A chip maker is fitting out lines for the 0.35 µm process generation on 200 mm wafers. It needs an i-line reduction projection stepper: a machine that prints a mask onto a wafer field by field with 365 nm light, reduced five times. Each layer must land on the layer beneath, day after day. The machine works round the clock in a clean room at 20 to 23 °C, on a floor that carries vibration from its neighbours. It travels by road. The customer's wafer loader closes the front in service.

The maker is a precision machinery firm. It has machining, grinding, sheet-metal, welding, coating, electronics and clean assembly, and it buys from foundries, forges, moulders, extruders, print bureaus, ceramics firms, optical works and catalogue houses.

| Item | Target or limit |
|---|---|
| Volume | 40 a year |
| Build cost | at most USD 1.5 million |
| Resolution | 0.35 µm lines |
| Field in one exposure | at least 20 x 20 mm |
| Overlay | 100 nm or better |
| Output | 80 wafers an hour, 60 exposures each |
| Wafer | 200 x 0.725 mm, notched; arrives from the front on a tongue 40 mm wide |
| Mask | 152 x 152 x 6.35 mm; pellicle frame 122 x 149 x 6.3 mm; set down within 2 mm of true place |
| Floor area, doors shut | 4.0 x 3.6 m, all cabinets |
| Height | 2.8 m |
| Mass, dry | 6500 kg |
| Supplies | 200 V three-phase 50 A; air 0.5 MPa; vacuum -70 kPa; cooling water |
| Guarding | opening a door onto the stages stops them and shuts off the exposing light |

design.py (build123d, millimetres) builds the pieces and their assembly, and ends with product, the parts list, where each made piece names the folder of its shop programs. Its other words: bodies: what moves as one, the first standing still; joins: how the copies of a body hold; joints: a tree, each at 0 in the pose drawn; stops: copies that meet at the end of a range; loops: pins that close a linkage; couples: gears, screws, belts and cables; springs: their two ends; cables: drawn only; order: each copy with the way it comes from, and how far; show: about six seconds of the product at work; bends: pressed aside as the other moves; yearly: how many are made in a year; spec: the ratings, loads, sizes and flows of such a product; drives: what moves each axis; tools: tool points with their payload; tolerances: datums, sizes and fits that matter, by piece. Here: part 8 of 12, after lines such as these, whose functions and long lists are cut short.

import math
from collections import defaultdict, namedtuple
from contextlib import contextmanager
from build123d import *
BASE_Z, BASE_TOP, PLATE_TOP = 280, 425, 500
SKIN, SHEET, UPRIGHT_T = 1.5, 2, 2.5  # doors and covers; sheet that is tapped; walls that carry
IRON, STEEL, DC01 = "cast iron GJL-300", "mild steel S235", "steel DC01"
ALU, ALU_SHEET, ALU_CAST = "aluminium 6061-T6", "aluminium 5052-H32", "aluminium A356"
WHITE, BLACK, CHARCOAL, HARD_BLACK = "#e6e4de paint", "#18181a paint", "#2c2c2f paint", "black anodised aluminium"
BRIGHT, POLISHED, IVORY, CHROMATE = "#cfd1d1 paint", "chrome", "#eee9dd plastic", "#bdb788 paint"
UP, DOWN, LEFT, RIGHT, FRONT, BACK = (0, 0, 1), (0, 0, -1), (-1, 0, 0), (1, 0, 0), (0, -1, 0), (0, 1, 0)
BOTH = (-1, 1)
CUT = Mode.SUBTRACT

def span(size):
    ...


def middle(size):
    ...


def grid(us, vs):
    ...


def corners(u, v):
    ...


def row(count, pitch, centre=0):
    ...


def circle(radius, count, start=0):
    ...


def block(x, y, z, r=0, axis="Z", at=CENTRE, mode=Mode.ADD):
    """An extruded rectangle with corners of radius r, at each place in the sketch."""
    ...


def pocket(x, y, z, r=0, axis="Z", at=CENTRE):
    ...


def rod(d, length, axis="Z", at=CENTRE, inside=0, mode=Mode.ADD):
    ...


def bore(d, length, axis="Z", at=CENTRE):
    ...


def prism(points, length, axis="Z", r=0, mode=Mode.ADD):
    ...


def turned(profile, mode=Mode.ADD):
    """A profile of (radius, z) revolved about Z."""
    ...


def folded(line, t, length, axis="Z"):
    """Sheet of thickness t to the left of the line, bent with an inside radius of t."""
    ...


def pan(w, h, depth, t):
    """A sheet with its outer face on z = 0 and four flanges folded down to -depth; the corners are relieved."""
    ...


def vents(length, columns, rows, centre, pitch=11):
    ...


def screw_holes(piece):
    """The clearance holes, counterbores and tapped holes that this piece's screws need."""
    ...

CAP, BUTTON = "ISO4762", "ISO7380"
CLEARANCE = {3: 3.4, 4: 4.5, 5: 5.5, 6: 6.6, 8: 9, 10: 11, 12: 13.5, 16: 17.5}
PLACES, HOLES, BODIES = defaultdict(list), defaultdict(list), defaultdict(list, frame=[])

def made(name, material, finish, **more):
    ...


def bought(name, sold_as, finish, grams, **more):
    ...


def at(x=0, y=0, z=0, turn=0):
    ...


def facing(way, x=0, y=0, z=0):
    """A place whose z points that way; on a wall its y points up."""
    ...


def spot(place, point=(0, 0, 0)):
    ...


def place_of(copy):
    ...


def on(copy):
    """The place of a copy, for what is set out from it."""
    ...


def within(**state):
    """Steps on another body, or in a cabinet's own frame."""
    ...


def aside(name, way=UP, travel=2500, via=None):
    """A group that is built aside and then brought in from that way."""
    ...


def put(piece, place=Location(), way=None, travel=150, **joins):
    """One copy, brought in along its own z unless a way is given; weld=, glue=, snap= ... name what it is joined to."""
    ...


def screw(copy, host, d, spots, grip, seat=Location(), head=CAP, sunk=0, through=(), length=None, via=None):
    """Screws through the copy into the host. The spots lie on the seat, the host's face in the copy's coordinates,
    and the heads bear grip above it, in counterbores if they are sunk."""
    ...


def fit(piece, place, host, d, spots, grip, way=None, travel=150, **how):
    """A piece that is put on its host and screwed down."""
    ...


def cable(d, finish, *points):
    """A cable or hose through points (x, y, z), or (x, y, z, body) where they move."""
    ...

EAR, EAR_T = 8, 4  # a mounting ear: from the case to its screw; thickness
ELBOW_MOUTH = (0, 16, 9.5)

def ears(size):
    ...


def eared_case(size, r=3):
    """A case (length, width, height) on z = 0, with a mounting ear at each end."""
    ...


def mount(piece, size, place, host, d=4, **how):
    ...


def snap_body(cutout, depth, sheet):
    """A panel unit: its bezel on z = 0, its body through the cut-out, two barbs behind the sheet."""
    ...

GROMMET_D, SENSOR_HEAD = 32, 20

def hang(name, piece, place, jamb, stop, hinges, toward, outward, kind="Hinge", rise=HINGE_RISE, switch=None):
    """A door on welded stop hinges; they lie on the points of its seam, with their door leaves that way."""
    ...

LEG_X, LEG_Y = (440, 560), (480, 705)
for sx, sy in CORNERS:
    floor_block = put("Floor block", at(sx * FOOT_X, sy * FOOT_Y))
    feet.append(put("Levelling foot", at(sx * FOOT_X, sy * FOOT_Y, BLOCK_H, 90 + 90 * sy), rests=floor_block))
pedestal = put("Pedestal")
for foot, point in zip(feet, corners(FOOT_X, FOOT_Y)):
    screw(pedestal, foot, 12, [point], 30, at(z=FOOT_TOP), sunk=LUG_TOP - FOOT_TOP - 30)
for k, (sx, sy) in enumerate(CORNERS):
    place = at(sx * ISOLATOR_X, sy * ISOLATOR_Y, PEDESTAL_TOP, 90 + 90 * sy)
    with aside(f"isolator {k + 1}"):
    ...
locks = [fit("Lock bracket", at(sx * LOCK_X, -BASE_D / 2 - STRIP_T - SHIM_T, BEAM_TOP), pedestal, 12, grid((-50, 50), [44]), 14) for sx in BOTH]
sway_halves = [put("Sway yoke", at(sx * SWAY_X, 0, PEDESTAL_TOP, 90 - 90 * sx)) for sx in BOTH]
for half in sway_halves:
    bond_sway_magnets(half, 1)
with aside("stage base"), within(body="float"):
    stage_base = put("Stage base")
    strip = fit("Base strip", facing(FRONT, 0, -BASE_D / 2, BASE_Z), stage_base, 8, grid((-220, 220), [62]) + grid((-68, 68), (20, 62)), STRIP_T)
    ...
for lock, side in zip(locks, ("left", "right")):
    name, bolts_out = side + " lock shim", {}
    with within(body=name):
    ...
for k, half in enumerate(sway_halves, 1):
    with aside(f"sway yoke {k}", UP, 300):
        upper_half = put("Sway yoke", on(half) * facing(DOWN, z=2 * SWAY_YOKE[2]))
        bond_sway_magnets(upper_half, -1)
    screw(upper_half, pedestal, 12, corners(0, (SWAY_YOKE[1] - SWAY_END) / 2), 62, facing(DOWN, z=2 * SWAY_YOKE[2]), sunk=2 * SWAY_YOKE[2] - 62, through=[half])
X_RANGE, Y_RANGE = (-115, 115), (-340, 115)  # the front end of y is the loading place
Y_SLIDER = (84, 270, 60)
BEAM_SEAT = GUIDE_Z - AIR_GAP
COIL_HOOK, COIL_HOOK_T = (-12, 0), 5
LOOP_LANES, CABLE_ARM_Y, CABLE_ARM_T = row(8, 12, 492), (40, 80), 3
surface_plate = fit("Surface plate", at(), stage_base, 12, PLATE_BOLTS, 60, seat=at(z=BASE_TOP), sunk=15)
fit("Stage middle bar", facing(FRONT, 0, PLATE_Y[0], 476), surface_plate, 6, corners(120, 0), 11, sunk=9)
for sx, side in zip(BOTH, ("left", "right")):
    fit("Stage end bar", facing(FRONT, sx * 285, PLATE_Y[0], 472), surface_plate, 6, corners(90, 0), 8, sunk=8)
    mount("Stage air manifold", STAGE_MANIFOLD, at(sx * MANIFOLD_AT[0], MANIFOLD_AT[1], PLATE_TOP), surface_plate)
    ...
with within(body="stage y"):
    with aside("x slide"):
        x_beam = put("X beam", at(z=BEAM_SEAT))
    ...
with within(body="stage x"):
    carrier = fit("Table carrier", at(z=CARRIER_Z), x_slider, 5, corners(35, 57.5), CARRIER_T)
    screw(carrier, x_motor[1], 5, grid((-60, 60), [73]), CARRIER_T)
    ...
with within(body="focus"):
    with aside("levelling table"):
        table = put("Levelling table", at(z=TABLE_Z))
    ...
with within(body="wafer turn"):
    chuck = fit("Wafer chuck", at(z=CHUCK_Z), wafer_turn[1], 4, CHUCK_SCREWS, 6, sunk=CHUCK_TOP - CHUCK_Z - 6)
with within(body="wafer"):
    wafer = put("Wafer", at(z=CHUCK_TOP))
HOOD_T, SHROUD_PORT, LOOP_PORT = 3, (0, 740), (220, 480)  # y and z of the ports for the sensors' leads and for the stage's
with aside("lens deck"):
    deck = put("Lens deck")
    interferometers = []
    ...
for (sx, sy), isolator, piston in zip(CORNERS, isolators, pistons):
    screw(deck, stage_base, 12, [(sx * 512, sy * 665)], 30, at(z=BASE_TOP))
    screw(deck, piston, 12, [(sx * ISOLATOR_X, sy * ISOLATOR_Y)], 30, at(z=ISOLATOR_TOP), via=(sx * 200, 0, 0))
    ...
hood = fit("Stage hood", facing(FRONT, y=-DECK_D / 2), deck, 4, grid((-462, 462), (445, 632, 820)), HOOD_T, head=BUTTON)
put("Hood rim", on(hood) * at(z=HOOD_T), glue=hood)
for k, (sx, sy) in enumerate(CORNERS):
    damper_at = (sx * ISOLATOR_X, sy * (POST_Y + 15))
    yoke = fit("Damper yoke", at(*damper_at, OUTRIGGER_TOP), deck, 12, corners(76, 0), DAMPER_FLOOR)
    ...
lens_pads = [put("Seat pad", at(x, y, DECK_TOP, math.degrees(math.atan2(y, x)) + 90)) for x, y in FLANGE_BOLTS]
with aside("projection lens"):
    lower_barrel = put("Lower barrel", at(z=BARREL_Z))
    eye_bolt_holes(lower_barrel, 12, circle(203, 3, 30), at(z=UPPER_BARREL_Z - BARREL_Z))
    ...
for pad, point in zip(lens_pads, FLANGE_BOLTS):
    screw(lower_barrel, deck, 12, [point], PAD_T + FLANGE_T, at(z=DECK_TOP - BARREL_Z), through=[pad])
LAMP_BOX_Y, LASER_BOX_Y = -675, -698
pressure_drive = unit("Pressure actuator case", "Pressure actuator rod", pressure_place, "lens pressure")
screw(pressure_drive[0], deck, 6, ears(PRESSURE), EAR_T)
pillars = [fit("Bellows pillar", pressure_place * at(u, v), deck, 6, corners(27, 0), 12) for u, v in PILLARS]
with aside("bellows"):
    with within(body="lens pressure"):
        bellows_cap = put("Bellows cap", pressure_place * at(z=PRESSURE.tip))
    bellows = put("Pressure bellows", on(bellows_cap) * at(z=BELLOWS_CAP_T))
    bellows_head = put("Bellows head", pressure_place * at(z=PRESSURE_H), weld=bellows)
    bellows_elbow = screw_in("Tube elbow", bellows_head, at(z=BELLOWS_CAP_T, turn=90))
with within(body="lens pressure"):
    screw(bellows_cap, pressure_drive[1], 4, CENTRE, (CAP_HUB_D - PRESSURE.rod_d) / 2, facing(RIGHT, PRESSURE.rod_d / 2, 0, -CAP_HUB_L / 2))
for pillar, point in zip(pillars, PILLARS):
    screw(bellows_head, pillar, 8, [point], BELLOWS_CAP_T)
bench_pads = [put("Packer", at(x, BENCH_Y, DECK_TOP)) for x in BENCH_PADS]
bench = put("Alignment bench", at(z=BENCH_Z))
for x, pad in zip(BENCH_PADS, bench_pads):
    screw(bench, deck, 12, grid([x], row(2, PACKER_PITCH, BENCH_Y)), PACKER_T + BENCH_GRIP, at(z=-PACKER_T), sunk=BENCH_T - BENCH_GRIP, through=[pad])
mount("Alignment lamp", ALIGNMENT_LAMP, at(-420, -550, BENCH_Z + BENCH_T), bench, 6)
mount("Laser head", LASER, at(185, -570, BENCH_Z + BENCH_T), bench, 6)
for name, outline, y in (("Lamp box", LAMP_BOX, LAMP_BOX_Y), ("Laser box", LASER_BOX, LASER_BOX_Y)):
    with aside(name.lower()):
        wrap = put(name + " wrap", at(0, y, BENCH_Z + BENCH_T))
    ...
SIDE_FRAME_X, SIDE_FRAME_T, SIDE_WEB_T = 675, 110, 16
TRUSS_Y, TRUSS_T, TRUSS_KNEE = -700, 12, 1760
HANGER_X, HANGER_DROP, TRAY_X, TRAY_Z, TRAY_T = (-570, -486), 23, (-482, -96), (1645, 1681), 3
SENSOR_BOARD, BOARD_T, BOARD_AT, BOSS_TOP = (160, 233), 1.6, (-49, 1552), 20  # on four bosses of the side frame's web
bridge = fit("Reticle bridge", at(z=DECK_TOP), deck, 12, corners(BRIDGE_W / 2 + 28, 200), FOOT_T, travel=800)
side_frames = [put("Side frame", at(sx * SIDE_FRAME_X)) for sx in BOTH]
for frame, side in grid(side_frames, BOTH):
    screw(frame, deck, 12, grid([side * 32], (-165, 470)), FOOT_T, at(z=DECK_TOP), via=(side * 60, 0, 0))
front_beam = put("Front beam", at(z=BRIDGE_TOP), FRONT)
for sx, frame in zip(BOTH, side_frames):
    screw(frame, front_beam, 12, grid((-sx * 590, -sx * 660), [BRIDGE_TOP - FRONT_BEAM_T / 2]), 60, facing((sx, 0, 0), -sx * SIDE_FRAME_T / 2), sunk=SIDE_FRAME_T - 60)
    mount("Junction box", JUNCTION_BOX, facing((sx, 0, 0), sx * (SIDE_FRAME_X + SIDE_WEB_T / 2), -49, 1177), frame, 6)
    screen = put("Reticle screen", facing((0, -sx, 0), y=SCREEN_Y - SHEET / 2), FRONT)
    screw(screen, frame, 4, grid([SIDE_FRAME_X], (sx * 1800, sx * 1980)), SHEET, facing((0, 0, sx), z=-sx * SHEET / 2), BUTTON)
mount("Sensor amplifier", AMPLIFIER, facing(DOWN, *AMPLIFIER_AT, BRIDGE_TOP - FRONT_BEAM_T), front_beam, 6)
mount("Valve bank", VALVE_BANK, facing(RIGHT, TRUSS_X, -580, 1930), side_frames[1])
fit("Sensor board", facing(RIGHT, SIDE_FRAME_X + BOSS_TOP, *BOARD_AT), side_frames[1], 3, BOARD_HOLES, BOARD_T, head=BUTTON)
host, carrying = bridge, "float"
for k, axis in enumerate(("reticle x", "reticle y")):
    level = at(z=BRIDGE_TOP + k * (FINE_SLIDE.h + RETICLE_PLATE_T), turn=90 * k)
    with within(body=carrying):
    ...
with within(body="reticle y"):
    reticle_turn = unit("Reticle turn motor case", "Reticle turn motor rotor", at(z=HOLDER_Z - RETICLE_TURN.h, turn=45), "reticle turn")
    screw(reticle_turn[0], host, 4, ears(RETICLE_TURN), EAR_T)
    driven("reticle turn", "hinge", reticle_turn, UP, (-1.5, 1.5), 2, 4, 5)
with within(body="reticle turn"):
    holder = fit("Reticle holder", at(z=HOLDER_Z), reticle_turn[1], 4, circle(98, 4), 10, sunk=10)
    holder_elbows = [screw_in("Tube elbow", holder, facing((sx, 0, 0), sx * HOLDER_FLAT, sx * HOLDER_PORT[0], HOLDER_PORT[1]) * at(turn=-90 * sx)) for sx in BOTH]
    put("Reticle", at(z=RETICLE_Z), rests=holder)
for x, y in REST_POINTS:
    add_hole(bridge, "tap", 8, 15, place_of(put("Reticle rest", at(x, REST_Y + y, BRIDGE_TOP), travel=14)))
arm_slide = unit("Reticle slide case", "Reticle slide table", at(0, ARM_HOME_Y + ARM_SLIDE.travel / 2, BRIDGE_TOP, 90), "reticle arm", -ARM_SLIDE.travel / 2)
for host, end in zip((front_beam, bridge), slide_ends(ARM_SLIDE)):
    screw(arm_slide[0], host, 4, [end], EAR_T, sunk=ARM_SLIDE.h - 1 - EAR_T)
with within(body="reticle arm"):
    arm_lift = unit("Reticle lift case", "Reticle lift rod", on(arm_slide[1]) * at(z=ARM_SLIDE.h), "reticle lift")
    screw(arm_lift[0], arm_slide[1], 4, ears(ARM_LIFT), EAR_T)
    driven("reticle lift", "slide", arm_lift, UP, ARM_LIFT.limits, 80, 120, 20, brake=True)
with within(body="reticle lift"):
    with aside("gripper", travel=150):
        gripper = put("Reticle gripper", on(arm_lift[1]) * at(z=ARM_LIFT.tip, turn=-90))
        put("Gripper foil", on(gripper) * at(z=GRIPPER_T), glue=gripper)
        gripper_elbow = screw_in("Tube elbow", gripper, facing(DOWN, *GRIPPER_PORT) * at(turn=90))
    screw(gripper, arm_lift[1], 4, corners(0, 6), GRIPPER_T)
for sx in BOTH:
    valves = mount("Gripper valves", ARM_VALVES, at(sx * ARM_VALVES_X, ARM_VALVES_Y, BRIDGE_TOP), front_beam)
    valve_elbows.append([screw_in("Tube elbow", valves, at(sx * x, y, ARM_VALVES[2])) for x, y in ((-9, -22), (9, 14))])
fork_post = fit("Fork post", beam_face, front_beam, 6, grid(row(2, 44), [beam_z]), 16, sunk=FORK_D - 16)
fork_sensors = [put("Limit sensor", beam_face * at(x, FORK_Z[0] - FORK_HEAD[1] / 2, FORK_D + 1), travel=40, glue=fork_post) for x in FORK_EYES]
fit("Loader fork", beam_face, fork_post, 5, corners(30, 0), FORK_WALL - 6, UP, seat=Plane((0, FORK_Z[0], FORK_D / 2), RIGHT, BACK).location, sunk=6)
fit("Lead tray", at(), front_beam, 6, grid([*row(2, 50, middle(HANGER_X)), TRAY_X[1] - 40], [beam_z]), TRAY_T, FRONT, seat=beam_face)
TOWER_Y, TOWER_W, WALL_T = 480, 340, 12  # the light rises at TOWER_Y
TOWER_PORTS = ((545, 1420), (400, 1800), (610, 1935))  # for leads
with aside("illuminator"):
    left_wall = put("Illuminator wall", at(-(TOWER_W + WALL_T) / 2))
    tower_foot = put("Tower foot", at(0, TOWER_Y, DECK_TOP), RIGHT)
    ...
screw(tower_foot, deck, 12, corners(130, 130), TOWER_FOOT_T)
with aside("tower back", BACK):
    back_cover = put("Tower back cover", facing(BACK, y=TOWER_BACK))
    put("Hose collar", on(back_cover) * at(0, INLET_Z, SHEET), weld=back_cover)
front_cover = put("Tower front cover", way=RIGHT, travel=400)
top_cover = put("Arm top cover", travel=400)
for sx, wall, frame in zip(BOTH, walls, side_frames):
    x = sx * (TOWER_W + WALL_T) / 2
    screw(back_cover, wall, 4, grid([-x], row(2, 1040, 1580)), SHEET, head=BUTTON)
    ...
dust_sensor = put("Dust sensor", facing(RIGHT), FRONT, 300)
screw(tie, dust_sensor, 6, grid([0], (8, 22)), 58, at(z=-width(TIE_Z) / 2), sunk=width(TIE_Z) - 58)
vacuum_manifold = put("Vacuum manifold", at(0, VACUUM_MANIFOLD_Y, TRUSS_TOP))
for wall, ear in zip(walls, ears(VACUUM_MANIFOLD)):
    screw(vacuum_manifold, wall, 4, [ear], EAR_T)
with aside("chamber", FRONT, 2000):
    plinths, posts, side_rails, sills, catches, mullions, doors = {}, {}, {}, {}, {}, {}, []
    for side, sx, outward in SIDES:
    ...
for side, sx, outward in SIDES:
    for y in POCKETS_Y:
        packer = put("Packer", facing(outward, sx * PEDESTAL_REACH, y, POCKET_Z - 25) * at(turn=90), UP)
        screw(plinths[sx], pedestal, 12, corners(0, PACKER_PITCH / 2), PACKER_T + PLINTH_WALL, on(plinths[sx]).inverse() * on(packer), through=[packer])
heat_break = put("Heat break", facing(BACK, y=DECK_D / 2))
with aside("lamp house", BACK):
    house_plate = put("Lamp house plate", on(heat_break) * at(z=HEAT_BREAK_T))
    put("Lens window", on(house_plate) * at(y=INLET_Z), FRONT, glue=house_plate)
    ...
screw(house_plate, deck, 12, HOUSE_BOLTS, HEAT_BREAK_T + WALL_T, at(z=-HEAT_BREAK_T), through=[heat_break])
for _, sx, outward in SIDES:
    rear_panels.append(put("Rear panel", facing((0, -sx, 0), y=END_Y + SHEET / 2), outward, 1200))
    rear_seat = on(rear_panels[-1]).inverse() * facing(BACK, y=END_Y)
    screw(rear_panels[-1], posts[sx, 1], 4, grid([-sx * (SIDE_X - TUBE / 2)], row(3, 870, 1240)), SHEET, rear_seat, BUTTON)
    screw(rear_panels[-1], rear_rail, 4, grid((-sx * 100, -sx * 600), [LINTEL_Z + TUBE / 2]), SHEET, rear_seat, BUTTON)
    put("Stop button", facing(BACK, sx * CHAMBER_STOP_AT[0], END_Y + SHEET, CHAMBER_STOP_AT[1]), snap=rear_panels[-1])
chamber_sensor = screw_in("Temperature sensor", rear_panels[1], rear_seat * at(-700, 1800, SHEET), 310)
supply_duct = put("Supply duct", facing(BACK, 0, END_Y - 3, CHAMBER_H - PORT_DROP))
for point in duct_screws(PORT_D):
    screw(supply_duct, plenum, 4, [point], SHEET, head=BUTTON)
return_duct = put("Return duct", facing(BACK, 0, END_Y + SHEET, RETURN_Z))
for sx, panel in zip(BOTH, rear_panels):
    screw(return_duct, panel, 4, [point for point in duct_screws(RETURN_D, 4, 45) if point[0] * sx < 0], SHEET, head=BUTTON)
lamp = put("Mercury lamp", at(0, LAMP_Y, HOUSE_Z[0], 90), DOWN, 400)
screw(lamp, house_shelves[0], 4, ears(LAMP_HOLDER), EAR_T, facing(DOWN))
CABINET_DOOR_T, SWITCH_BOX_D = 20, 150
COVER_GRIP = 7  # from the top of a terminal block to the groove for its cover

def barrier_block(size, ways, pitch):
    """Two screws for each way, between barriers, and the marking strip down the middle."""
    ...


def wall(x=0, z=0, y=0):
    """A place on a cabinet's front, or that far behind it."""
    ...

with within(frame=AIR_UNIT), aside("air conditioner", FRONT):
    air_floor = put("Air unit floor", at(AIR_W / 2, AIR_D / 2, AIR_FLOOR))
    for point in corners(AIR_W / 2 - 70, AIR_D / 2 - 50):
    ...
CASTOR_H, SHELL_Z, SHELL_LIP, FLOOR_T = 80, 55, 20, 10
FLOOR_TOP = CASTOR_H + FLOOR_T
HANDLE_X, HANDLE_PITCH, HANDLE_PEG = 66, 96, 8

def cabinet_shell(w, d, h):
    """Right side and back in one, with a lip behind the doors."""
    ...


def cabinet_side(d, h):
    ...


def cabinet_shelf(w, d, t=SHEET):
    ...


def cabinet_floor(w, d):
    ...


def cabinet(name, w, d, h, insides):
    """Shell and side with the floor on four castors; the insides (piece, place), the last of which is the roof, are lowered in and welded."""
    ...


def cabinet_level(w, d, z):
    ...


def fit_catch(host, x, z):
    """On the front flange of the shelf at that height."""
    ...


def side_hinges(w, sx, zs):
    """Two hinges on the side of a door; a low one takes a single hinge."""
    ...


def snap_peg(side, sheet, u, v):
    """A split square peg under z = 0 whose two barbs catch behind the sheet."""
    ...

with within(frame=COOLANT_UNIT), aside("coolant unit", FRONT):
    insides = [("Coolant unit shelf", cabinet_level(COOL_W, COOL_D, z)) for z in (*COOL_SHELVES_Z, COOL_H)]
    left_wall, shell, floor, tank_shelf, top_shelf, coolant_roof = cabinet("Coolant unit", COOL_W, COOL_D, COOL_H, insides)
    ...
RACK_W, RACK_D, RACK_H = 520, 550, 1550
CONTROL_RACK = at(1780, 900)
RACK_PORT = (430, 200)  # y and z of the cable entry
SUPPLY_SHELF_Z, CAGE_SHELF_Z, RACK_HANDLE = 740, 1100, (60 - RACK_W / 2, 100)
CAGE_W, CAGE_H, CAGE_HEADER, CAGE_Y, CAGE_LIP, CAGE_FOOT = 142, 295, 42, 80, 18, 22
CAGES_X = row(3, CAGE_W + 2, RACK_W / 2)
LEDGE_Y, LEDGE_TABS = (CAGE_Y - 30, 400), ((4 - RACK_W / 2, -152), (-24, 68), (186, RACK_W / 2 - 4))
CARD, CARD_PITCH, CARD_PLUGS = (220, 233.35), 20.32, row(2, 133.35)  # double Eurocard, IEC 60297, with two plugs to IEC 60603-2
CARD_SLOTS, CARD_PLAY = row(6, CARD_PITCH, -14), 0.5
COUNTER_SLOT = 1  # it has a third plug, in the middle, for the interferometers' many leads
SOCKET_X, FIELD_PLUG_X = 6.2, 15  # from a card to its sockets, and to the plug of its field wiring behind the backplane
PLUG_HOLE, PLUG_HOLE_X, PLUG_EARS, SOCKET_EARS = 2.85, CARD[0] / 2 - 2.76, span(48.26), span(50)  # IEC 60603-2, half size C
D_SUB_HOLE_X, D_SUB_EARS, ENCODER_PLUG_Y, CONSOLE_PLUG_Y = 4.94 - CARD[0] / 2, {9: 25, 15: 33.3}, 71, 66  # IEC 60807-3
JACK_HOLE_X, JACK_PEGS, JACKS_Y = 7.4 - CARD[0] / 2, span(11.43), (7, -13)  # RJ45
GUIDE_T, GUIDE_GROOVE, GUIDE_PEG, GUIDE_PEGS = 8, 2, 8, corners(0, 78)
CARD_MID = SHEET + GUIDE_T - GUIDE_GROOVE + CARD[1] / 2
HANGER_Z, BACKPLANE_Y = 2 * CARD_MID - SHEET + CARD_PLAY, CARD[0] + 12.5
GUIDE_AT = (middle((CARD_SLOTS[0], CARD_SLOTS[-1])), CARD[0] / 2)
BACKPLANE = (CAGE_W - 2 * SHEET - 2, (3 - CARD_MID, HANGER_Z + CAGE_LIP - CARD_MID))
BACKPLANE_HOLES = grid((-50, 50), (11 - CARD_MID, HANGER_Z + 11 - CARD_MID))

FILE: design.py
EJECTOR_HOLE, EJECTOR_POINTS = 2.5, grid([5 - CARD[0] / 2], span(CARD[1] - 16))
EJECTOR_HEEL, GUIDE_BARB, BARB_RAKE = (6, 2), 0.8, 0.5  # the heel stands so far before the card and beyond its edge; the barb that it catches behind
PANEL_TAB, PANEL_SCREWS = (-85, 3), grid([11 - CARD[0] / 2], (-72, -10))  # on the power card
WHITE_RED, BOTH_WHITE, BOTH_RED = ("Red ejector", "White ejector"), ("White ejector",) * 2, ("Red ejector",) * 2  # lower, upper
CAGE_CARDS = ({0: ("Input card", WHITE_RED), 1: ("Sequencer card", BOTH_WHITE), 3: ("Drive card", WHITE_RED), 4: ("Blank card", BOTH_WHITE)},
              {0: ("Blank card", BOTH_WHITE), 1: ("Encoder card", WHITE_RED), 2: ("Blank card", BOTH_WHITE), 3: ("Signal card", WHITE_RED)},
              {0: ("Camera card", BOTH_WHITE), 1: ("Camera card", BOTH_WHITE), 2: ("Link card", WHITE_RED)})
SUPPLY_W, SUPPLY_H, SUPPLY_D, SUPPLY_Y, SUPPLY_FOOT = 400, 282, 340, 110, 22
BREAKER_PITCH, BREAKER_BOSS, BREAKER_SCREWS, BREAKER_DEPTH, SUPPLY_ROW_Z = 19, 38, 52.4, 47, 228
BRANCHES_X, MAINS_X, STATUS_LAMPS = row(9, BREAKER_PITCH, -69), row(3, BREAKER_PITCH, 141), grid([57], row(5, 10, SUPPLY_ROW_Z))
STATUS_LAMP_D, WAY_PITCH, COVER_WAYS = 6, 12, 3
SUPPLY_BLOCKS = {"Output": (18, (-38, 120)), "Input": (3, (131, 120))}  # ways, place
BUSH_RISE, BUSH_H = 40, 8
EARTH_AT, EARTH_HOLES = (0, 42), row(12, 24.4)
FRONT_SCREWS = grid(row(3, 149), [9]) + grid((-190, 190), (58, 221))
SUPPLY_PORT = (120, 230)  # the branches leave at the back
RECTIFIER, SERVO_AMPLIFIER, FAN_TRAY = (300, 220, 150), (300, 100, 260), (380, 140, 40)
COMPUTER, COMPUTER_Y, COMPUTER_SHELF_Z = (300, 200, 90), 200, 500
AMPLIFIERS_X, AMPLIFIER_Y = row(3, 120, RACK_W / 2 + 20), 280
AMPLIFIER_BACK, RACK_SLOT_Y = AMPLIFIER_Y + SERVO_AMPLIFIER[0] / 2 + 12, 510


@made("Rack shell", DC01, "zinc steel")
def make_rack_shell():
    # Right side and back.
    with BuildPart() as p:
        cabinet_shell(RACK_W, RACK_D, RACK_H)
    return p.part


@made("Rack side", DC01, "zinc steel")
def make_rack_side():
    # With the cable entry.
    with BuildPart() as p:
        cabinet_side(RACK_D, RACK_H)
        pocket(10, 160, 70, 20, "X", [RACK_PORT])
    return p.part


@made("Rack shelf", DC01, "zinc steel")
def make_rack_shelf():
    # One carries the computer, one the DC unit, the third is the roof; slotted for cooling air and cables.
    with BuildPart() as p:
        cabinet_shelf(RACK_W, RACK_D)
        pocket(400, 44, 10, r=20, at=[(0, RACK_SLOT_Y - (RACK_D + CABINET_DOOR_T) / 2)])
        bore(4, (-RACK_D, 0), "Y", [(-190, -10), (-190, -19), (85, -15)])
        vents(110, 3, 11, (0, 0))
        screw_holes("Rack shelf")
    return p.part


@made("Rack floor", STEEL, "zinc steel")
def make_rack_floor():
    # Base plate, tapped for castors and amplifiers; on site four M12 anchor studs tie it to the floor against tipping
    with BuildPart() as p:
        cabinet_floor(RACK_W, RACK_D)
        bore(CLEARANCE[12], (-FLOOR_T, 0), at=corners(RACK_W / 2 - 30, 110))
        screw_holes("Rack floor")
    return p.part


@made("Rack door", DC01, WHITE)
def make_rack_door():
    # With an air inlet at its foot
    with BuildPart() as p:
        pan(RACK_W, RACK_H - SHELL_Z, CABINET_DOOR_T, SHEET)
        pocket(HANDLE_PEG, HANDLE_PEG, 10, at=grid([RACK_HANDLE[0]], row(2, HANDLE_PITCH, RACK_HANDLE[1])))
        vents(90, 3, 10, (0, -560))
    return p.part


@bought("Fan tray", "fan tray with three guarded fans 120 mm, 48 V 18 W", "black plastic", 1300)
def make_fan_tray():
    # Draws the air up through the cages
    with BuildPart() as p:
        fans = grid(row(3, 122), [0])
        eared_case(FAN_TRAY)
        rod(114, (0, FAN_TRAY[2]), at=fans, mode=CUT)
        block(FAN_TRAY[0], 2, (FAN_TRAY[2] - 3, FAN_TRAY[2]), at=grid([0], row(11, 10)))
        rod(46, (4, FAN_TRAY[2]), at=fans)
        screw_holes("Fan tray")
    return p.part


def cage_ledge():
    """A sheet under z = 0, open under the cages, with a flange behind and three lipped tabs in front."""
    front, back = LEDGE_Y
    block(RACK_W - 2 * SHEET, (front, back - 8), (-SHEET, 0))
    folded([(back, -25), (back, 0), (back - 10, 0)], SHEET, RACK_W - 4 * SHEET, "X")
    for tab, lip in zip(LEDGE_TABS, (25, 16, 25)):
        folded([(front + 2, 0), (front - 22, 0), (front - 22, -lip)], SHEET, tab, "X")
    bore(3.4, (0, front), "Y", [(middle(LEDGE_TABS[1]), -10), *grid((-238, -222, 222, 238), (-10, -19))])
    pocket(12, 7, 10, r=3, at=grid((-190, -165, 205, 230), [front - 4]))
    pocket(CAGE_W - 22, 186, 10, r=6, at=grid([x - RACK_W / 2 + GUIDE_AT[0] for x in CAGES_X], [CAGE_Y + GUIDE_AT[1]]))


@made("Lower ledge", DC01, "zinc steel")
def make_lower_ledge():
    # The card cages stand on it.
    with BuildPart() as p:
        cage_ledge()
        screw_holes("Lower ledge")
    return p.part


@made("Upper ledge", DC01, "zinc steel")
def make_upper_ledge():
    # Its mirror image carries the harness.
    with BuildPart() as p:
        cage_ledge()
        mirror(about=Plane.XY, mode=Mode.REPLACE)
    return p.part


def guide_slots(z, centre=(0, 0)):
    """Air passes between the cards."""
    pocket(10, 130, z, r=4, at=grid(row(5, CARD_PITCH, centre[0]), [centre[1]]))


def guide_seat(z):
    guide_slots(z, GUIDE_AT)
    pocket(GUIDE_PEG, GUIDE_PEG, z, at=[(GUIDE_AT[0] + u, GUIDE_AT[1] + v) for u, v in GUIDE_PEGS])


@made("Card cage", DC01, CHROMATE)
def make_card_cage():
    # Floor and left side, with a foot in front and a flange for the backplane.
    with BuildPart() as p:
        half, back = CAGE_W / 2, BACKPLANE_Y
        inner = (3 * SHEET - half, half - SHEET)
        folded([(-half, CAGE_H), (-half, 0), (half - SHEET, 0)], SHEET, (0, back - 6), "Y")
        folded([(-CAGE_FOOT, 0), (back, 0), (back, CAGE_LIP)], SHEET, inner, "X")
        guide_seat((0, SHEET))
        screw_holes("Card cage")
    return p.part


@made("Guide hanger", DC01, CHROMATE)
def make_guide_hanger():
    # Roof and right side of the cage; it carries the upper guide, the header and the backplane.
    with BuildPart() as p:
        half, back, top = CAGE_W / 2, BACKPLANE_Y, HANGER_Z + SHEET
        folded([(half, 0), (half, top), (SHEET - half, top)], SHEET, (6, back - 6), "Y")
        folded([(0, CAGE_H), (0, HANGER_Z), (back, HANGER_Z), (back, HANGER_Z + CAGE_LIP)], SHEET, (SHEET - half, half - 3 * SHEET), "X")
        guide_seat((HANGER_Z, top))
        screw_holes("Guide hanger")
    return p.part


@made("Cage header", DC01, "#dcc82a paint")
def make_cage_header():
    # Strip over the cards.
    with BuildPart() as p:
        block(CAGE_W, CAGE_HEADER, (0, SHEET), r=3)
        pocket(56, 5, (0, SHEET), r=1, at=[(0, CAGE_HEADER / 2)])
        screw_holes("Cage header")
    return p.part


@made("Card guide", "PA12", "black plastic")
def make_card_guide():
    # Six grooves, and a barbed lip behind which the ejectors' heels snap; one guide sits below the cards and one above.
    heel_y, heel_z = -CARD[0] / 2 - EJECTOR_HEEL[0], GUIDE_T - GUIDE_GROOVE - EJECTOR_HEEL[1]
    root, tip, top, crest = 6 - CARD[0] / 2, heel_y - 4, heel_z - 0.2, heel_z + GUIDE_BARB
    lip = [(tip, 0), (root, 0), (root, top), (heel_y + BARB_RAKE / 2, top), (heel_y - BARB_RAKE / 2, crest), (heel_y - 2, crest), (tip, top)]
    with BuildPart() as p:
        block(5 * CARD_PITCH + 7, CARD[0] - 8, (2 * SHEET, GUIDE_T))
        block(5 * CARD_PITCH, CARD[0] - 8, (0, GUIDE_T))
        prism(lip, 5 * CARD_PITCH + 4, "X")
        pocket(BOARD_T + 0.6, CARD[0], (GUIDE_T - GUIDE_GROOVE, GUIDE_T), at=grid(row(6, CARD_PITCH), [0]))
        guide_slots((0, GUIDE_T))
        for point in GUIDE_PEGS:
            snap_peg(GUIDE_PEG, SHEET, *point)
    return p.part


@made("Backplane", "FR4", "#1f6b3a plastic")
def make_backplane():
    # Brings supplies and bus to the six slots of a cage.
    with BuildPart() as p:
        block(*BACKPLANE, (0, BOARD_T))
        bore(PLUG_HOLE, (0, BOARD_T), at=grid([x + SOCKET_X - 0.3 for x in CARD_SLOTS], [y + v for y, v in grid(CARD_PLUGS, SOCKET_EARS)]))
        bore(PLUG_HOLE, (0, BOARD_T), at=grid([CARD_SLOTS[COUNTER_SLOT] + SOCKET_X - 0.3], SOCKET_EARS))
        screw_holes("Backplane")
    return p.part


def card_outline(t):
    block(*CARD, (0, t))
    bore(EJECTOR_HOLE, (0, t), at=EJECTOR_POINTS)


def card():
    card_outline(BOARD_T)
    bore(PLUG_HOLE, (0, BOARD_T), at=[(PLUG_HOLE_X, y + v) for y, v in grid(CARD_PLUGS, PLUG_EARS)])


def d_sub_holes(poles, y):
    bore(3.2, (0, BOARD_T), at=grid([D_SUB_HOLE_X], row(2, D_SUB_EARS[poles], y)))


@made("Power card", "FR4", "#17552e plastic")
def make_power_card():
    # Makes 5, 15 and 24 V for its cage from 48 V.
    with BuildPart() as p:
        card()
        screw_holes("Power card")
    return p.part

@made("Input card", "FR4", "#17552e plastic")
def make_input_card():
    # Reads twelve switches, with a lamp for each.
    with BuildPart() as p:
        card()
    return p.part


@made("Sequencer card", "FR4", "#17552e plastic")
def make_sequencer_card():
    # Steps through an exposure, and shows the step on two digits.
    with BuildPart() as p:
        card()
    return p.part


@made("Drive card", "FR4", "#17552e plastic")
def make_drive_card():
    # Four bridges for the iris motor and the small actuators, with a trimmer for the current of each; 0 to 100 V for each of the lens's three piezos.
    with BuildPart() as p:
        card()
    return p.part


@made("Encoder card", "FR4", "#17552e plastic")
def make_encoder_card():
    # A 32-bit counter for each of the interferometers' nine axes: 25 million counts of 20 nm a second at full speed, of the 38 that they take.
    with BuildPart() as p:
        card()
        bore(PLUG_HOLE, (0, BOARD_T), at=grid([PLUG_HOLE_X], PLUG_EARS))
        d_sub_holes(15, ENCODER_PLUG_Y)
    return p.part


@made("Signal card", "FR4", "#17552e plastic")
def make_signal_card():
    # Amplifies dose sensor, light meter and focus detector.
    with BuildPart() as p:
        card()
    return p.part


@made("Camera card", "FR4", "#17552e plastic")
def make_camera_card():
    # Feeds three of the six alignment cameras, and stores a field of any one of them.
    with BuildPart() as p:
        card()
    return p.part


@made("Link card", "FR4", "#17552e plastic")
def make_link_card():
    # Serial lines to the computer, the sensor board and the servo amplifiers.
    with BuildPart() as p:
        card()
        d_sub_holes(9, CONSOLE_PLUG_Y)
        bore(3.2, (0, BOARD_T), at=[(JACK_HOLE_X, y + v) for y, v in grid(JACKS_Y, JACK_PEGS)])
    return p.part


@made("Blank card", ALU_SHEET, "#d4d5cb paint")
def make_blank_card():
    # Leads the air past the cards beside it.
    with BuildPart() as p:
        card_outline(SKIN)
    return p.part


def ejector():
    """A lever whose fork snaps with two pips into the hole at the origin; +y points away from the card's middle."""
    cheeks = span(BOARD_T + 4.6)
    prism([(4, -4), (4, 4), (-7, 4), (-7, 10), (-11, 10), (-13, 0), (-20, -18), (-17, -20), (-8, -8), (-5.5, -4)], cheeks)
    pocket((-5.2, 4), 20, BOARD_T)
    for side in BOTH:
        rod(EJECTOR_HOLE - 0.1, (side * (BOARD_T / 2 - 0.5), side * BOARD_T))


@bought("White ejector", "snap-on card ejector, white", "#e8e2cc plastic", 2, material="PA6")
def make_white_ejector():
    # At a front corner of a card.
    with BuildPart() as p:
        ejector()
    return p.part


@bought("Red ejector", "snap-on card ejector, red", "#b02a30 plastic", 2, material="PA6")
def make_red_ejector():
    # The same, in red.
    with BuildPart() as p:
        ejector()
    return p.part


@made("Power panel", ALU_SHEET, "aluminium")
def make_power_panel():
    # Closes the cage beside the power card, on whose face it is screwed; notched for lamps and switch.
    with BuildPart() as p:
        front, edge = -CARD[0] / 2 - SHEET, CAGE_W / 2 - CARD_SLOTS[-1]
        folded([(front, edge), (front, BOARD_T), (front + 20, BOARD_T)], SHEET, PANEL_TAB, "Y")
        block((front, front + SHEET), (5 - CARD_MID, CAGE_H - CAGE_HEADER - 1 - CARD_MID), (BOARD_T + 2.5 * SHEET, edge))
        pocket((front, front + SHEET), (10, 84), (0, 11))
        screw_holes("Power panel")
    return p.part


def block_size(ways):
    return ways * WAY_PITCH + 4, 42, 24


def bush_cutout(ways):
    return ways * WAY_PITCH + 4, BUSH_H


@made("Supply front", DC01, CHROMATE)
def make_supply_front():
    # Panel of the DC unit.
    with BuildPart() as p:
        block(SUPPLY_W, (0, SUPPLY_H), (0, SHEET))
        for poles in (BRANCHES_X, MAINS_X):
            pocket(len(poles) * BREAKER_PITCH + 0.4, BREAKER_BOSS + 0.4, 10, at=[(middle((poles[0], poles[-1])), SUPPLY_ROW_Z)])
        for ways, (x, z) in SUPPLY_BLOCKS.values():
            pocket(*bush_cutout(ways), 10, at=[(x, z + BUSH_RISE)])
        bore(STATUS_LAMP_D, 10, at=STATUS_LAMPS)
        bore(5, 10, at=grid((-180, 180), [9]))
        pocket(3, 20, 10, at=grid(row(60, 5.8), (181, 72)))
        screw_holes("Supply front")
    return p.part


@made("Supply chassis", DC01, CHROMATE)
def make_supply_chassis():
    # Floor, front frame and vented back of the DC unit
    with BuildPart() as p:
        top, lip = SUPPLY_H - SHEET, 18
        folded([(lip, top), (0, top), (0, 0), (SUPPLY_D, 0), (SUPPLY_D, top)], SHEET, SUPPLY_W - 4 * SHEET, "X")
        pocket(SUPPLY_W - 40, 10, (18, top - 14), 5, "Y")
        pocket(6, (SUPPLY_D - 5, SUPPLY_D), 110, 2, "Y", grid(row(22, 12), [85]))
        bore(GROMMET_D, (SUPPLY_D - 5, SUPPLY_D), "Y", [SUPPLY_PORT])
        screw_holes("Supply chassis")
    return p.part


@made("Supply hood", DC01, CHROMATE)
def make_supply_hood():
    # Top and sides of the DC unit, with two feet.
    with BuildPart() as p:
        half, top = SUPPLY_W / 2 - SHEET, SUPPLY_H - SHEET
        folded([(-half - SUPPLY_FOOT, 0), (-half, 0), (-half, top), (half, top), (half, 0), (half + SUPPLY_FOOT, 0)], SHEET, (0, SUPPLY_D), "Y")
        screw_holes("Supply hood")
    return p.part


@bought("Rectifier", "power supply 200 V three-phase to 48 V 3 kW, with fan", "aluminium", 9000)
def make_rectifier():
    # Inside the DC unit; its fans blow through the back
    with BuildPart() as p:
        half = RECTIFIER[1] / 2
        eared_case(RECTIFIER)
        rod(112, (half - 6, half), "Y", grid((-65, 65), [80]), inside=44, mode=CUT)
        pocket(5, (-half, 3 - half), 70, 2, "Y", grid(row(24, 11), [55]))
        block(60, (-half - 14, -half), 24, axis="Y", at=grid((-90, 110), [125]))
        screw_holes("Rectifier")
    return p.part


def panel_breaker(poles):
    """Behind z = 0, with a boss through the panel and a toggle for each pole; they are off."""
    block(poles * BREAKER_PITCH - 0.2, 64, (-BREAKER_DEPTH, 0))
    for x in row(poles, BREAKER_PITCH):
        block(BREAKER_PITCH - 0.6, BREAKER_BOSS, (0, 4), at=[(x, 0)])
        pocket(12, 24, (2, 4), at=[(x, 0)])
        rod(18, (x - 4.5, x + 4.5), "X", [(0, -1)])
        prism([(2, 4), (-5, 2), (-14, 15), (-10, 17)], (x - 4, x + 4), "X")


@bought("Output breakers", "bank of nine circuit breakers 48 V 15 A", "black plastic", 620, material="PA6")
def make_output_breakers():
    # One for each subsystem.
    with BuildPart() as p:
        panel_breaker(len(BRANCHES_X))
        screw_holes("Output breakers")
    return p.part


@bought("Mains breaker", "three-pole circuit breaker 200 V 20 A", "black plastic", 210, material="PA6")
def make_mains_breaker():
    # Feeds the rectifier; a bar ties its toggles.
    with BuildPart() as p:
        panel_breaker(len(MAINS_X))
        rod(6, 50, "X", [(-11.5, 15)])
        screw_holes("Mains breaker")
    return p.part


def status_lamp():
    r = STATUS_LAMP_D / 2
    turned([(0, -16), (r - 0.5, -16), (r - 0.5, -SHEET - 3), (r + 0.4, -SHEET), (r - 0.1, -SHEET), (r - 0.1, 0), (r + 1.2, 0), (r + 1.2, 1), (r - 0.5, 1.5), (r - 1, 3.5), (0, 4.2)])


@bought("Green lamp", "snap-in LED lamp 6 mm, 48 V, green", "#1d7a48 plastic", 3, material="PC")
def make_green_lamp():
    # The output is on.
    with BuildPart() as p:
        status_lamp()
    return p.part


@bought("Amber lamp", "snap-in LED lamp 6 mm, 48 V, amber", "#8a7a1c plastic", 3, material="PC")
def make_amber_lamp():
    # Overvoltage, heat, power down and fan.
    with BuildPart() as p:
        status_lamp()
    return p.part


@bought("Output terminals", "barrier terminal block, 18 ways, 48 V 20 A", "#4a4c50 plastic", 260)
def make_output_terminals():
    # Nine pairs.
    with BuildPart() as p:
        ways = SUPPLY_BLOCKS["Output"][0]
        barrier_block(block_size(ways), ways, WAY_PITCH)
        screw_holes("Output terminals")
    return p.part


@bought("Input terminals", "barrier terminal block, 3 ways, 200 V 30 A", "#4a4c50 plastic", 80)
def make_input_terminals():
    # Three phases.
    with BuildPart() as p:
        ways = SUPPLY_BLOCKS["Input"][0]
        barrier_block(block_size(ways), ways, WAY_PITCH)
        screw_holes("Input terminals")
    return p.part


@bought("Terminal cover", "snap-on cover for three ways of a barrier block", "clear", 3, material="PC")
def make_terminal_cover():
    # Keeps fingers off the screws. It lies on the block, z = 0, and four barbed legs catch in the notches of two barriers.
    _, w, _ = block_size(COVER_WAYS)
    leg = ((0.1, 0), (0.1, -COVER_GRIP), (-0.5, -COVER_GRIP), (0.3, -COVER_GRIP - 2.5), (1.3, -COVER_GRIP - 2.5), (1.3, 0))
    with BuildPart() as p:
        block(COVER_WAYS * WAY_PITCH - 0.1, w + 2.6, (0, 1.5))
        for side, x in grid(BOTH, span(WAY_PITCH)):
            prism([(side * (w / 2 + y), z) for y, z in leg[::side]], (x - 1.5, x + 1.5), "X")
    return p.part


def wire_bush(name):
    w, h = bush_cutout(SUPPLY_BLOCKS[name][0])
    snap_body((w, h), 7, SHEET)
    pocket(w - 5, h - 2.6, 20)


@made("Output bush", "PA12", "#e4e2d8 plastic")
def make_output_bush():
    # Keeps the wires off the panel's edge.
    with BuildPart() as p:
        wire_bush("Output")
    return p.part


@made("Input bush", "PA12", "#e4e2d8 plastic")
def make_input_bush():
    # The same, for the three phases.
    with BuildPart() as p:
        wire_bush("Input")
    return p.part


@made("Earth bar", "copper", "stainless steel")
def make_earth_bar():
    # Tinned, with a screw for each earth lead.
    with BuildPart() as p:
        block(290, 30, (0, 3), r=1)
        bore(CLEARANCE[4], (0, 3), at=[(EARTH_HOLES[1], 0)])
        screw_holes("Earth bar")
    return p.part


@bought("Servo amplifier", "twelve-axis servo amplifier 48 V, 15 A steady and 30 A peak, with safe torque off", "#3a3a40 paint", 4200)
def make_servo_amplifier():
    # Three of them drive the axes, dampers and sway coils, with one stage motor on each
    with BuildPart() as p:
        length, w, h = SERVO_AMPLIFIER
        eared_case(SERVO_AMPLIFIER)
        pocket(9, (w / 2 - 30, w), (10, h), at=grid(row(20, 14), [0]))
        block((length / 2, length / 2 + 12), 16, 40, axis="X", at=grid((-30, 0), row(4, 50, 150)))
        screw_holes("Servo amplifier")
    return p.part


@bought("Control computer", "fanless industrial computer 48 V 60 W, with serial ports and Ethernet", "#55585e paint", 3200)
def make_control_computer():
    # Holds the recipes, fits the grid of the wafer to its marks, and gives the amplifiers their targets
    length, w, h = COMPUTER
    with BuildPart() as p:
        eared_case(COMPUTER)
        pocket(8, w, (h - 12, h), at=grid(row(18, 15), [0]))
        block(30, (-w / 2 - 6, -w / 2), 14, 2, "Y", grid(row(4, 60), [40]))
        screw_holes("Control computer")
    return p.part


def fit_card(name, ejectors, cage, guides, slot):
    """A card takes its ejectors aside, and slides into the guides until they catch."""
    place = on(cage) * facing(RIGHT, CARD_SLOTS[slot] - BOARD_T / 2, CARD[0] / 2, CARD_MID)
    with aside(f"{cage.lower()} slot {slot + 1}", FRONT, 400):
        copy = put(name, place)
        for lever, point, way, guide in zip(ejectors, EJECTOR_POINTS, (DOWN, UP), guides):
            put(lever, place * facing(way, *point, BOARD_T / 2), FRONT, 30, snap=[copy, guide])
        if name == "Power card":
            screw(copy, put("Power panel", place), 3, [(u, -v) for u, v in PANEL_SCREWS], BOARD_T, facing(DOWN, z=BOARD_T), BUTTON)


with within(frame=CONTROL_RACK), aside("control rack", FRONT):
    computer_level, supply_level, roof_level = (("Rack shelf", cabinet_level(RACK_W, RACK_D, z)) for z in (COMPUTER_SHELF_Z, SUPPLY_SHELF_Z, RACK_H))
    insides = [computer_level, supply_level, ("Lower ledge", at(RACK_W / 2, 0, CAGE_SHELF_Z)), ("Upper ledge", at(RACK_W / 2, 0, CAGE_SHELF_Z + CAGE_H + 6)), roof_level]
    _, shell, floor, computer_shelf, supply_shelf, ledge, _, rack_roof = cabinet("Rack", RACK_W, RACK_D, RACK_H, insides)
    mount("Fan tray", FAN_TRAY, on(rack_roof) * facing(DOWN, z=-SHEET), rack_roof, travel=60, via=(0, 0, -60))
    for x in AMPLIFIERS_X:
        mount("Servo amplifier", SERVO_AMPLIFIER, at(x, AMPLIFIER_Y, FLOOR_TOP, 90), floor, way=FRONT, travel=600, length=16, via=(60, 0, 0))

    computer = mount("Control computer", COMPUTER, at(RACK_W / 2, COMPUTER_Y, COMPUTER_SHELF_Z), computer_shelf, way=FRONT, travel=600, via=(0, 0, 80))
    chassis = put("Supply chassis", at(RACK_W / 2, SUPPLY_Y + SHEET, SUPPLY_SHELF_Z), FRONT, 600)
    put("Grommet", on(chassis) * facing(BACK, SUPPLY_PORT[0], SUPPLY_D, SUPPLY_PORT[1]), travel=20, snap=chassis)
    rectifier = put("Rectifier", on(chassis) * at(0, SUPPLY_D - RECTIFIER[1] / 2 - 10, SHEET), travel=60)
    screw(rectifier, supply_shelf, 4, ears(RECTIFIER), EAR_T + SHEET, at(z=-SHEET), through=[chassis], via=(0, 0, 60))
    supply_hood = fit("Supply hood", on(chassis), supply_shelf, 4, grid(span(SUPPLY_W + SUPPLY_FOOT), [60]), SHEET, FRONT, 600, head=BUTTON)
    screw(supply_hood, chassis, 4, grid((-97, 97), [11]), SHEET, at(z=SUPPLY_H - SHEET), BUTTON)
    with aside("DC panel", FRONT, 300):
        supply_front = put("Supply front", on(chassis) * wall())
        for name, poles in (("Output breakers", BRANCHES_X), ("Mains breaker", MAINS_X)):
            breaker = put(name, on(supply_front) * at(middle((poles[0], poles[-1])), SUPPLY_ROW_Z), BACK)
            screw(supply_front, breaker, 3, grid(poles, row(2, BREAKER_SCREWS, SUPPLY_ROW_Z)), SHEET, head=BUTTON)
        for name, point in zip(["Amber lamp"] * 4 + ["Green lamp"], STATUS_LAMPS):
            put(name, on(supply_front) * at(*point, SHEET), snap=supply_front)
        for name, (ways, (x, z)) in SUPPLY_BLOCKS.items():
            terminals = mount(name + " terminals", block_size(ways), on(supply_front) * at(x, z, SHEET), supply_front, head=BUTTON)
            for u in row(ways // COVER_WAYS, COVER_WAYS * WAY_PITCH):
                put("Terminal cover", on(terminals) * at(u, 0, block_size(ways)[2]), snap=terminals)
            put(name + " bush", on(supply_front) * at(x, z + BUSH_RISE, SHEET), snap=supply_front)
        fit("Earth bar", on(supply_front) * at(*EARTH_AT, SHEET), supply_front, 4, grid(EARTH_HOLES[:1] + EARTH_HOLES[2:], [0]), 3, head=BUTTON)
    screw(supply_front, chassis, 4, FRONT_SCREWS, SHEET, head=BUTTON)

    for x, cards in zip(CAGES_X, CAGE_CARDS):
        with aside(f"card cage {len(PLACES['Card cage']) + 1}", UP, 5, (0, -400, 0)):
            cage = put("Card cage", at(x, CAGE_Y, CAGE_SHELF_Z))
            hanger = put("Guide hanger", on(cage), RIGHT, weld=cage)
            guides = [put("Card guide", on(cage) * facing(way, *GUIDE_AT, z) * at(turn=turn), travel=20, snap=host)
                      for way, z, turn, host in ((UP, SHEET, 0, cage), (DOWN, HANGER_Z, 180, hanger))]
            fit("Cage header", on(cage) * wall(0, CAGE_H - CAGE_HEADER / 2), hanger, 4, grid((-54, 54), [14]), SHEET, head=BUTTON)
            backplane = put("Backplane", on(cage) * wall(0, CARD_MID, BACKPLANE_Y + BOARD_T), BACK)
            for host, points in ((cage, BACKPLANE_HOLES[::2]), (hanger, BACKPLANE_HOLES[1::2])):
                screw(backplane, host, 3, [(u, -v) for u, v in points], BOARD_T, facing(DOWN, z=BOARD_T), BUTTON)
        screw(cage, ledge, 4, grid((-52, 56), [7 - CAGE_FOOT]), SHEET, head=BUTTON)
        for slot, (name, ejectors) in {**cards, len(CARD_SLOTS) - 1: ("Power card", BOTH_RED)}.items():
            fit_card(name, ejectors, cage, guides, slot)
    fit_catch(supply_shelf, 65, SUPPLY_SHELF_Z)
    rack_door = hang("rack door", "Rack door", wall(RACK_W / 2, middle((SHELL_Z, RACK_H))), shell, shell, side_hinges(RACK_W, 1, (SHELL_Z, RACK_H)), FRONT, RIGHT)
    with within(body="rack door"):
        put("Bow handle", on(rack_door) * at(*RACK_HANDLE), snap=rack_door)

# ---------------------------------------------------------------- cables and hoses

RUBBER, FIBRE, PALE, TUBING, EARTH = "black rubber", "#d9963c plastic", "#cfcfd2 plastic", "#3f74c4 plastic", "#9db52e plastic"
WHITE_TUBE = "#ecebe6 plastic"
JUNCTION_X, JUNCTION_Y, JUNCTION_Z = SIDE_FRAME_X + SIDE_WEB_T / 2 + 104, -49, 1177

# The harness between the junction boxes lies in slack loops across the front of the lens.
for k, (y, z) in enumerate(grid(row(2, 44, -610), row(9, 23, 1425))):
    socket, wave = (JUNCTION_Y + row(6, 46)[k % 6], JUNCTION_Z + row(2, 70)[k // 6 % 2]), 12 * (k % 3 - 1)
    cable(22 - 3 * (k % 3), RUBBER, (-JUNCTION_X, *socket), (-880 - wave, -230, z - 130), (-790, y + 70, 0.6 * z + 530), (-480, y + wave, 0.8 * z + 270), (-150, y - wave, z + wave / 2),
          (170, y + 20 + wave, z + 10), (430, y + 140, 0.4 * z + 835), (640, -420 + wave, 0.4 * z + 690), (860 + wave, -280, z - 240), (JUNCTION_X, *socket))
# Insulated twin coolant hose to the lens.
HOSE_END = (-165, -330, 1130)
cable(42, "#303033 plastic", (-980, 500, 330), (-960, -100, 1000), (-965, -600, 1420), (-790, -690, 1535), (-590, -695, 1580),
      (-370, -625, 1548), (-210, -525, 1470), (-130, -520, 1300), (-128, -565, 1160), (-140, -480, 1090), HOSE_END)

# Fibres along the deck's edge, and from the reticle sensors down to the alignment boxes.
for k in range(5):
    sway = 7 * (k - 2)
    cable(5, FIBRE, (-560, LAMP_BOX_Y - SHEET, 1020), (-520, -712, 1005 + sway), (-370, -714, 988 - sway / 2), (-180, -716, 1008 + sway), (0, -718, 970 - sway / 2), (250, -716, 995 + sway), (420, -718, 1008 - sway), (462, LASER_BOX_Y - SHEET, 1025))
    cable(5, FIBRE, (30 + sway, -660, 1658), (50 - sway, -690, 1600), (75 + sway, -680, 1530), (110 + sway, -560, 1317))
# Sensor leads and air tubes that hang at the front corners.
for k in range(4):
    sway = 18 * (k - 1.5)
    cable(7, PALE, (-900 + sway, -690, 1090), (-850 - sway, -700, 1250), (-885 + sway, -690, 1440), (-800 + sway / 2, -680, 1590), (-850, -660, 1625 - 12 * k), (-900, -560, 1480), (-JUNCTION_X, JUNCTION_Y - 115, JUNCTION_Z + 35))
    cable(8, PALE, (665, -660, 977), (625, -640, 1000), (700 + 2 * sway, -600, 1110), (860 - sway, -690, 1160 + sway), (880, -640, 1240 + sway), (620, -600, 1270 + sway), (700, -420, 1130), (820, -250, 1130), (JUNCTION_X, JUNCTION_Y - 115, JUNCTION_Z - 35))
# Rack to body: over the floor and in through the service panel.
# Three carry the motor leads, one the signals, and one is the earth.
SIGNAL_SPLICE, RACK_EARTH = (120, 510, 400), (70, 440, FLOOR_TOP)
RACK_ENDS = [[(x, AMPLIFIER_BACK, 165), (x - 15, 475 + 12 * k, 170), (90, 465 + 12 * k, 185)] for k, x in enumerate(AMPLIFIERS_X)] + [[SIGNAL_SPLICE, (95, 505, 250)], [RACK_EARTH, (60, 440, 170)]]
for k, (end, (d, finish)) in enumerate(zip(RACK_ENDS, [(20, RUBBER)] * 4 + [(8, EARTH)])):
    inside = [spot(CONTROL_RACK, point) for point in (*end, *[(x, RACK_PORT[0] + (-12, 10, 32, 54, -35)[k], RACK_PORT[1]) for x in (25, -40)])]
    cable(d, finish, *inside, (1400, 900 + 30 * k, 40), (1200, 520 + 30 * k, 420), (980, 500 + 30 * k, 600),
          (900, 250, 1050), (JUNCTION_X, JUNCTION_Y + 115 - 46 * k, JUNCTION_Z - 35))


def trunk(name, sx):
    """The common way of the leads from one part of the body to the junction box on that side."""
    way = {"stage": [(470, *SHROUD_PORT), (LEG_X[1], *SHROUD_PORT), (780, *SHROUD_PORT), (850, 0, 900)],
           "loop": [(720, LOOP_PORT[0], LOOP_PORT[1] + 30), (840, 140, 700), (850, 40, 950)],
           "deck": [(600, -295, 1100), (780, -310, 1110), (840, -200, 1140)],
           "reticle": [(400, 0, 1770), (700, 60, 1810), (820, 100, 1600)],
           "tower": [(400, 420, 1560), (SIDE_FRAME_X, 349, 1552), (830, 250, 1400)],
           "side": []}[name]
    return [(sx * x, y, z) for x, y, z in way + [(JUNCTION_X + 50, JUNCTION_Y + 23, JUNCTION_Z), (JUNCTION_X, JUNCTION_Y + 23, JUNCTION_Z - 35)]]


def mouth(elbow, body="float"):
    """The first two points of a tube that leaves this elbow."""
    return [(*spot(place_of(elbow), (0, ELBOW_MOUTH[1] + out, ELBOW_MOUTH[2])), body) for out in (0, 25)]


def lead(*points):
    cable(5, RUBBER, *points)


def loop_port(k):
    """The way in through the right shroud."""
    return [(x, LOOP_PORT[0] + 36 - 9 * k, LOOP_PORT[1]) for x in (LEG_X[1] + 50, LEG_X[1])]


def rolling_loop(k):
    """Lane k runs forward on the stage base, bends up, comes back to the cable arm and turns in toward the stage."""
    x, low, high = LOOP_LANES[k], BASE_TOP + 4, BEAM_SEAT + Y_SLIDER[2] + COIL_HOOK_T + CABLE_ARM_T + 4
    bend_y, bend_r = CABLE_ARM_Y[0] + Y_RANGE[0] / 2, (high - low) / 2
    bend = [(bend_y + u, low + bend_r + v) for u, v in circle(bend_r, 8)[6:2:-1]]
    fixed = [(x, y, z) for y, z in ((60, low + 1), (0, low), (bend_y + 20, low), *bend)]
    return [*fixed, *[(x, y, high, "stage y") for y in (0, *CABLE_ARM_Y)], (x - 20, 140, high + 4 + 2 * k, "stage y")]


def stage_line(k, d, *points):
    """A lead from the right junction box through the rolling loop."""
    cable(d, RUBBER, *trunk("loop", 1)[::-1], *loop_port(k), (LOOP_LANES[k] + 5, 150, BASE_TOP + 20), *rolling_loop(k), *points)


def behind_beam(k):
    """Along the back of the x motor to the left slide."""
    return [(x, y + 9 * k, z, "stage y") for x, y, z in ((385, 175, 600), (280, 178, 570), (0, 167, 555), (-280, 178, 570), (-330, 150, 604))]


def x_bow(k):
    """A slack bow behind the beam lets the x slide travel."""
    return [(390, 230, 606 + 8 * k, "stage y"), (310, 335, 594 + 8 * k, "stage y"), (200, 300, 594 + 8 * k, "stage x"), (172, 170, 594 + 8 * k, "stage x")]


def cable_tie(centre, radii):
    """A tie round a bundle that runs along x."""
    x, y, z = centre
    cable(4, "white plastic", *[(x, y + radii[0] * u, z + radii[1] * v) for u, v in [*circle(1, 8), (1, 0)]])


def tower_port(k, sx):
    return [(sx * x, *TOWER_PORTS[k]) for x in (145, (TOWER_W + WALL_T) / 2, 220)] + trunk("tower", sx)


# Ties on the twin hose and the fibres.
cable_tie((-590, -695, 1580), (22, 22))
cable_tie((middle(HANGER_X), TRUSS_Y - 2, 1594), (30, 41))
for x, z in ((-370, 988), (-180, 1008)):
    cable_tie((x, -715, z), (6, 16))
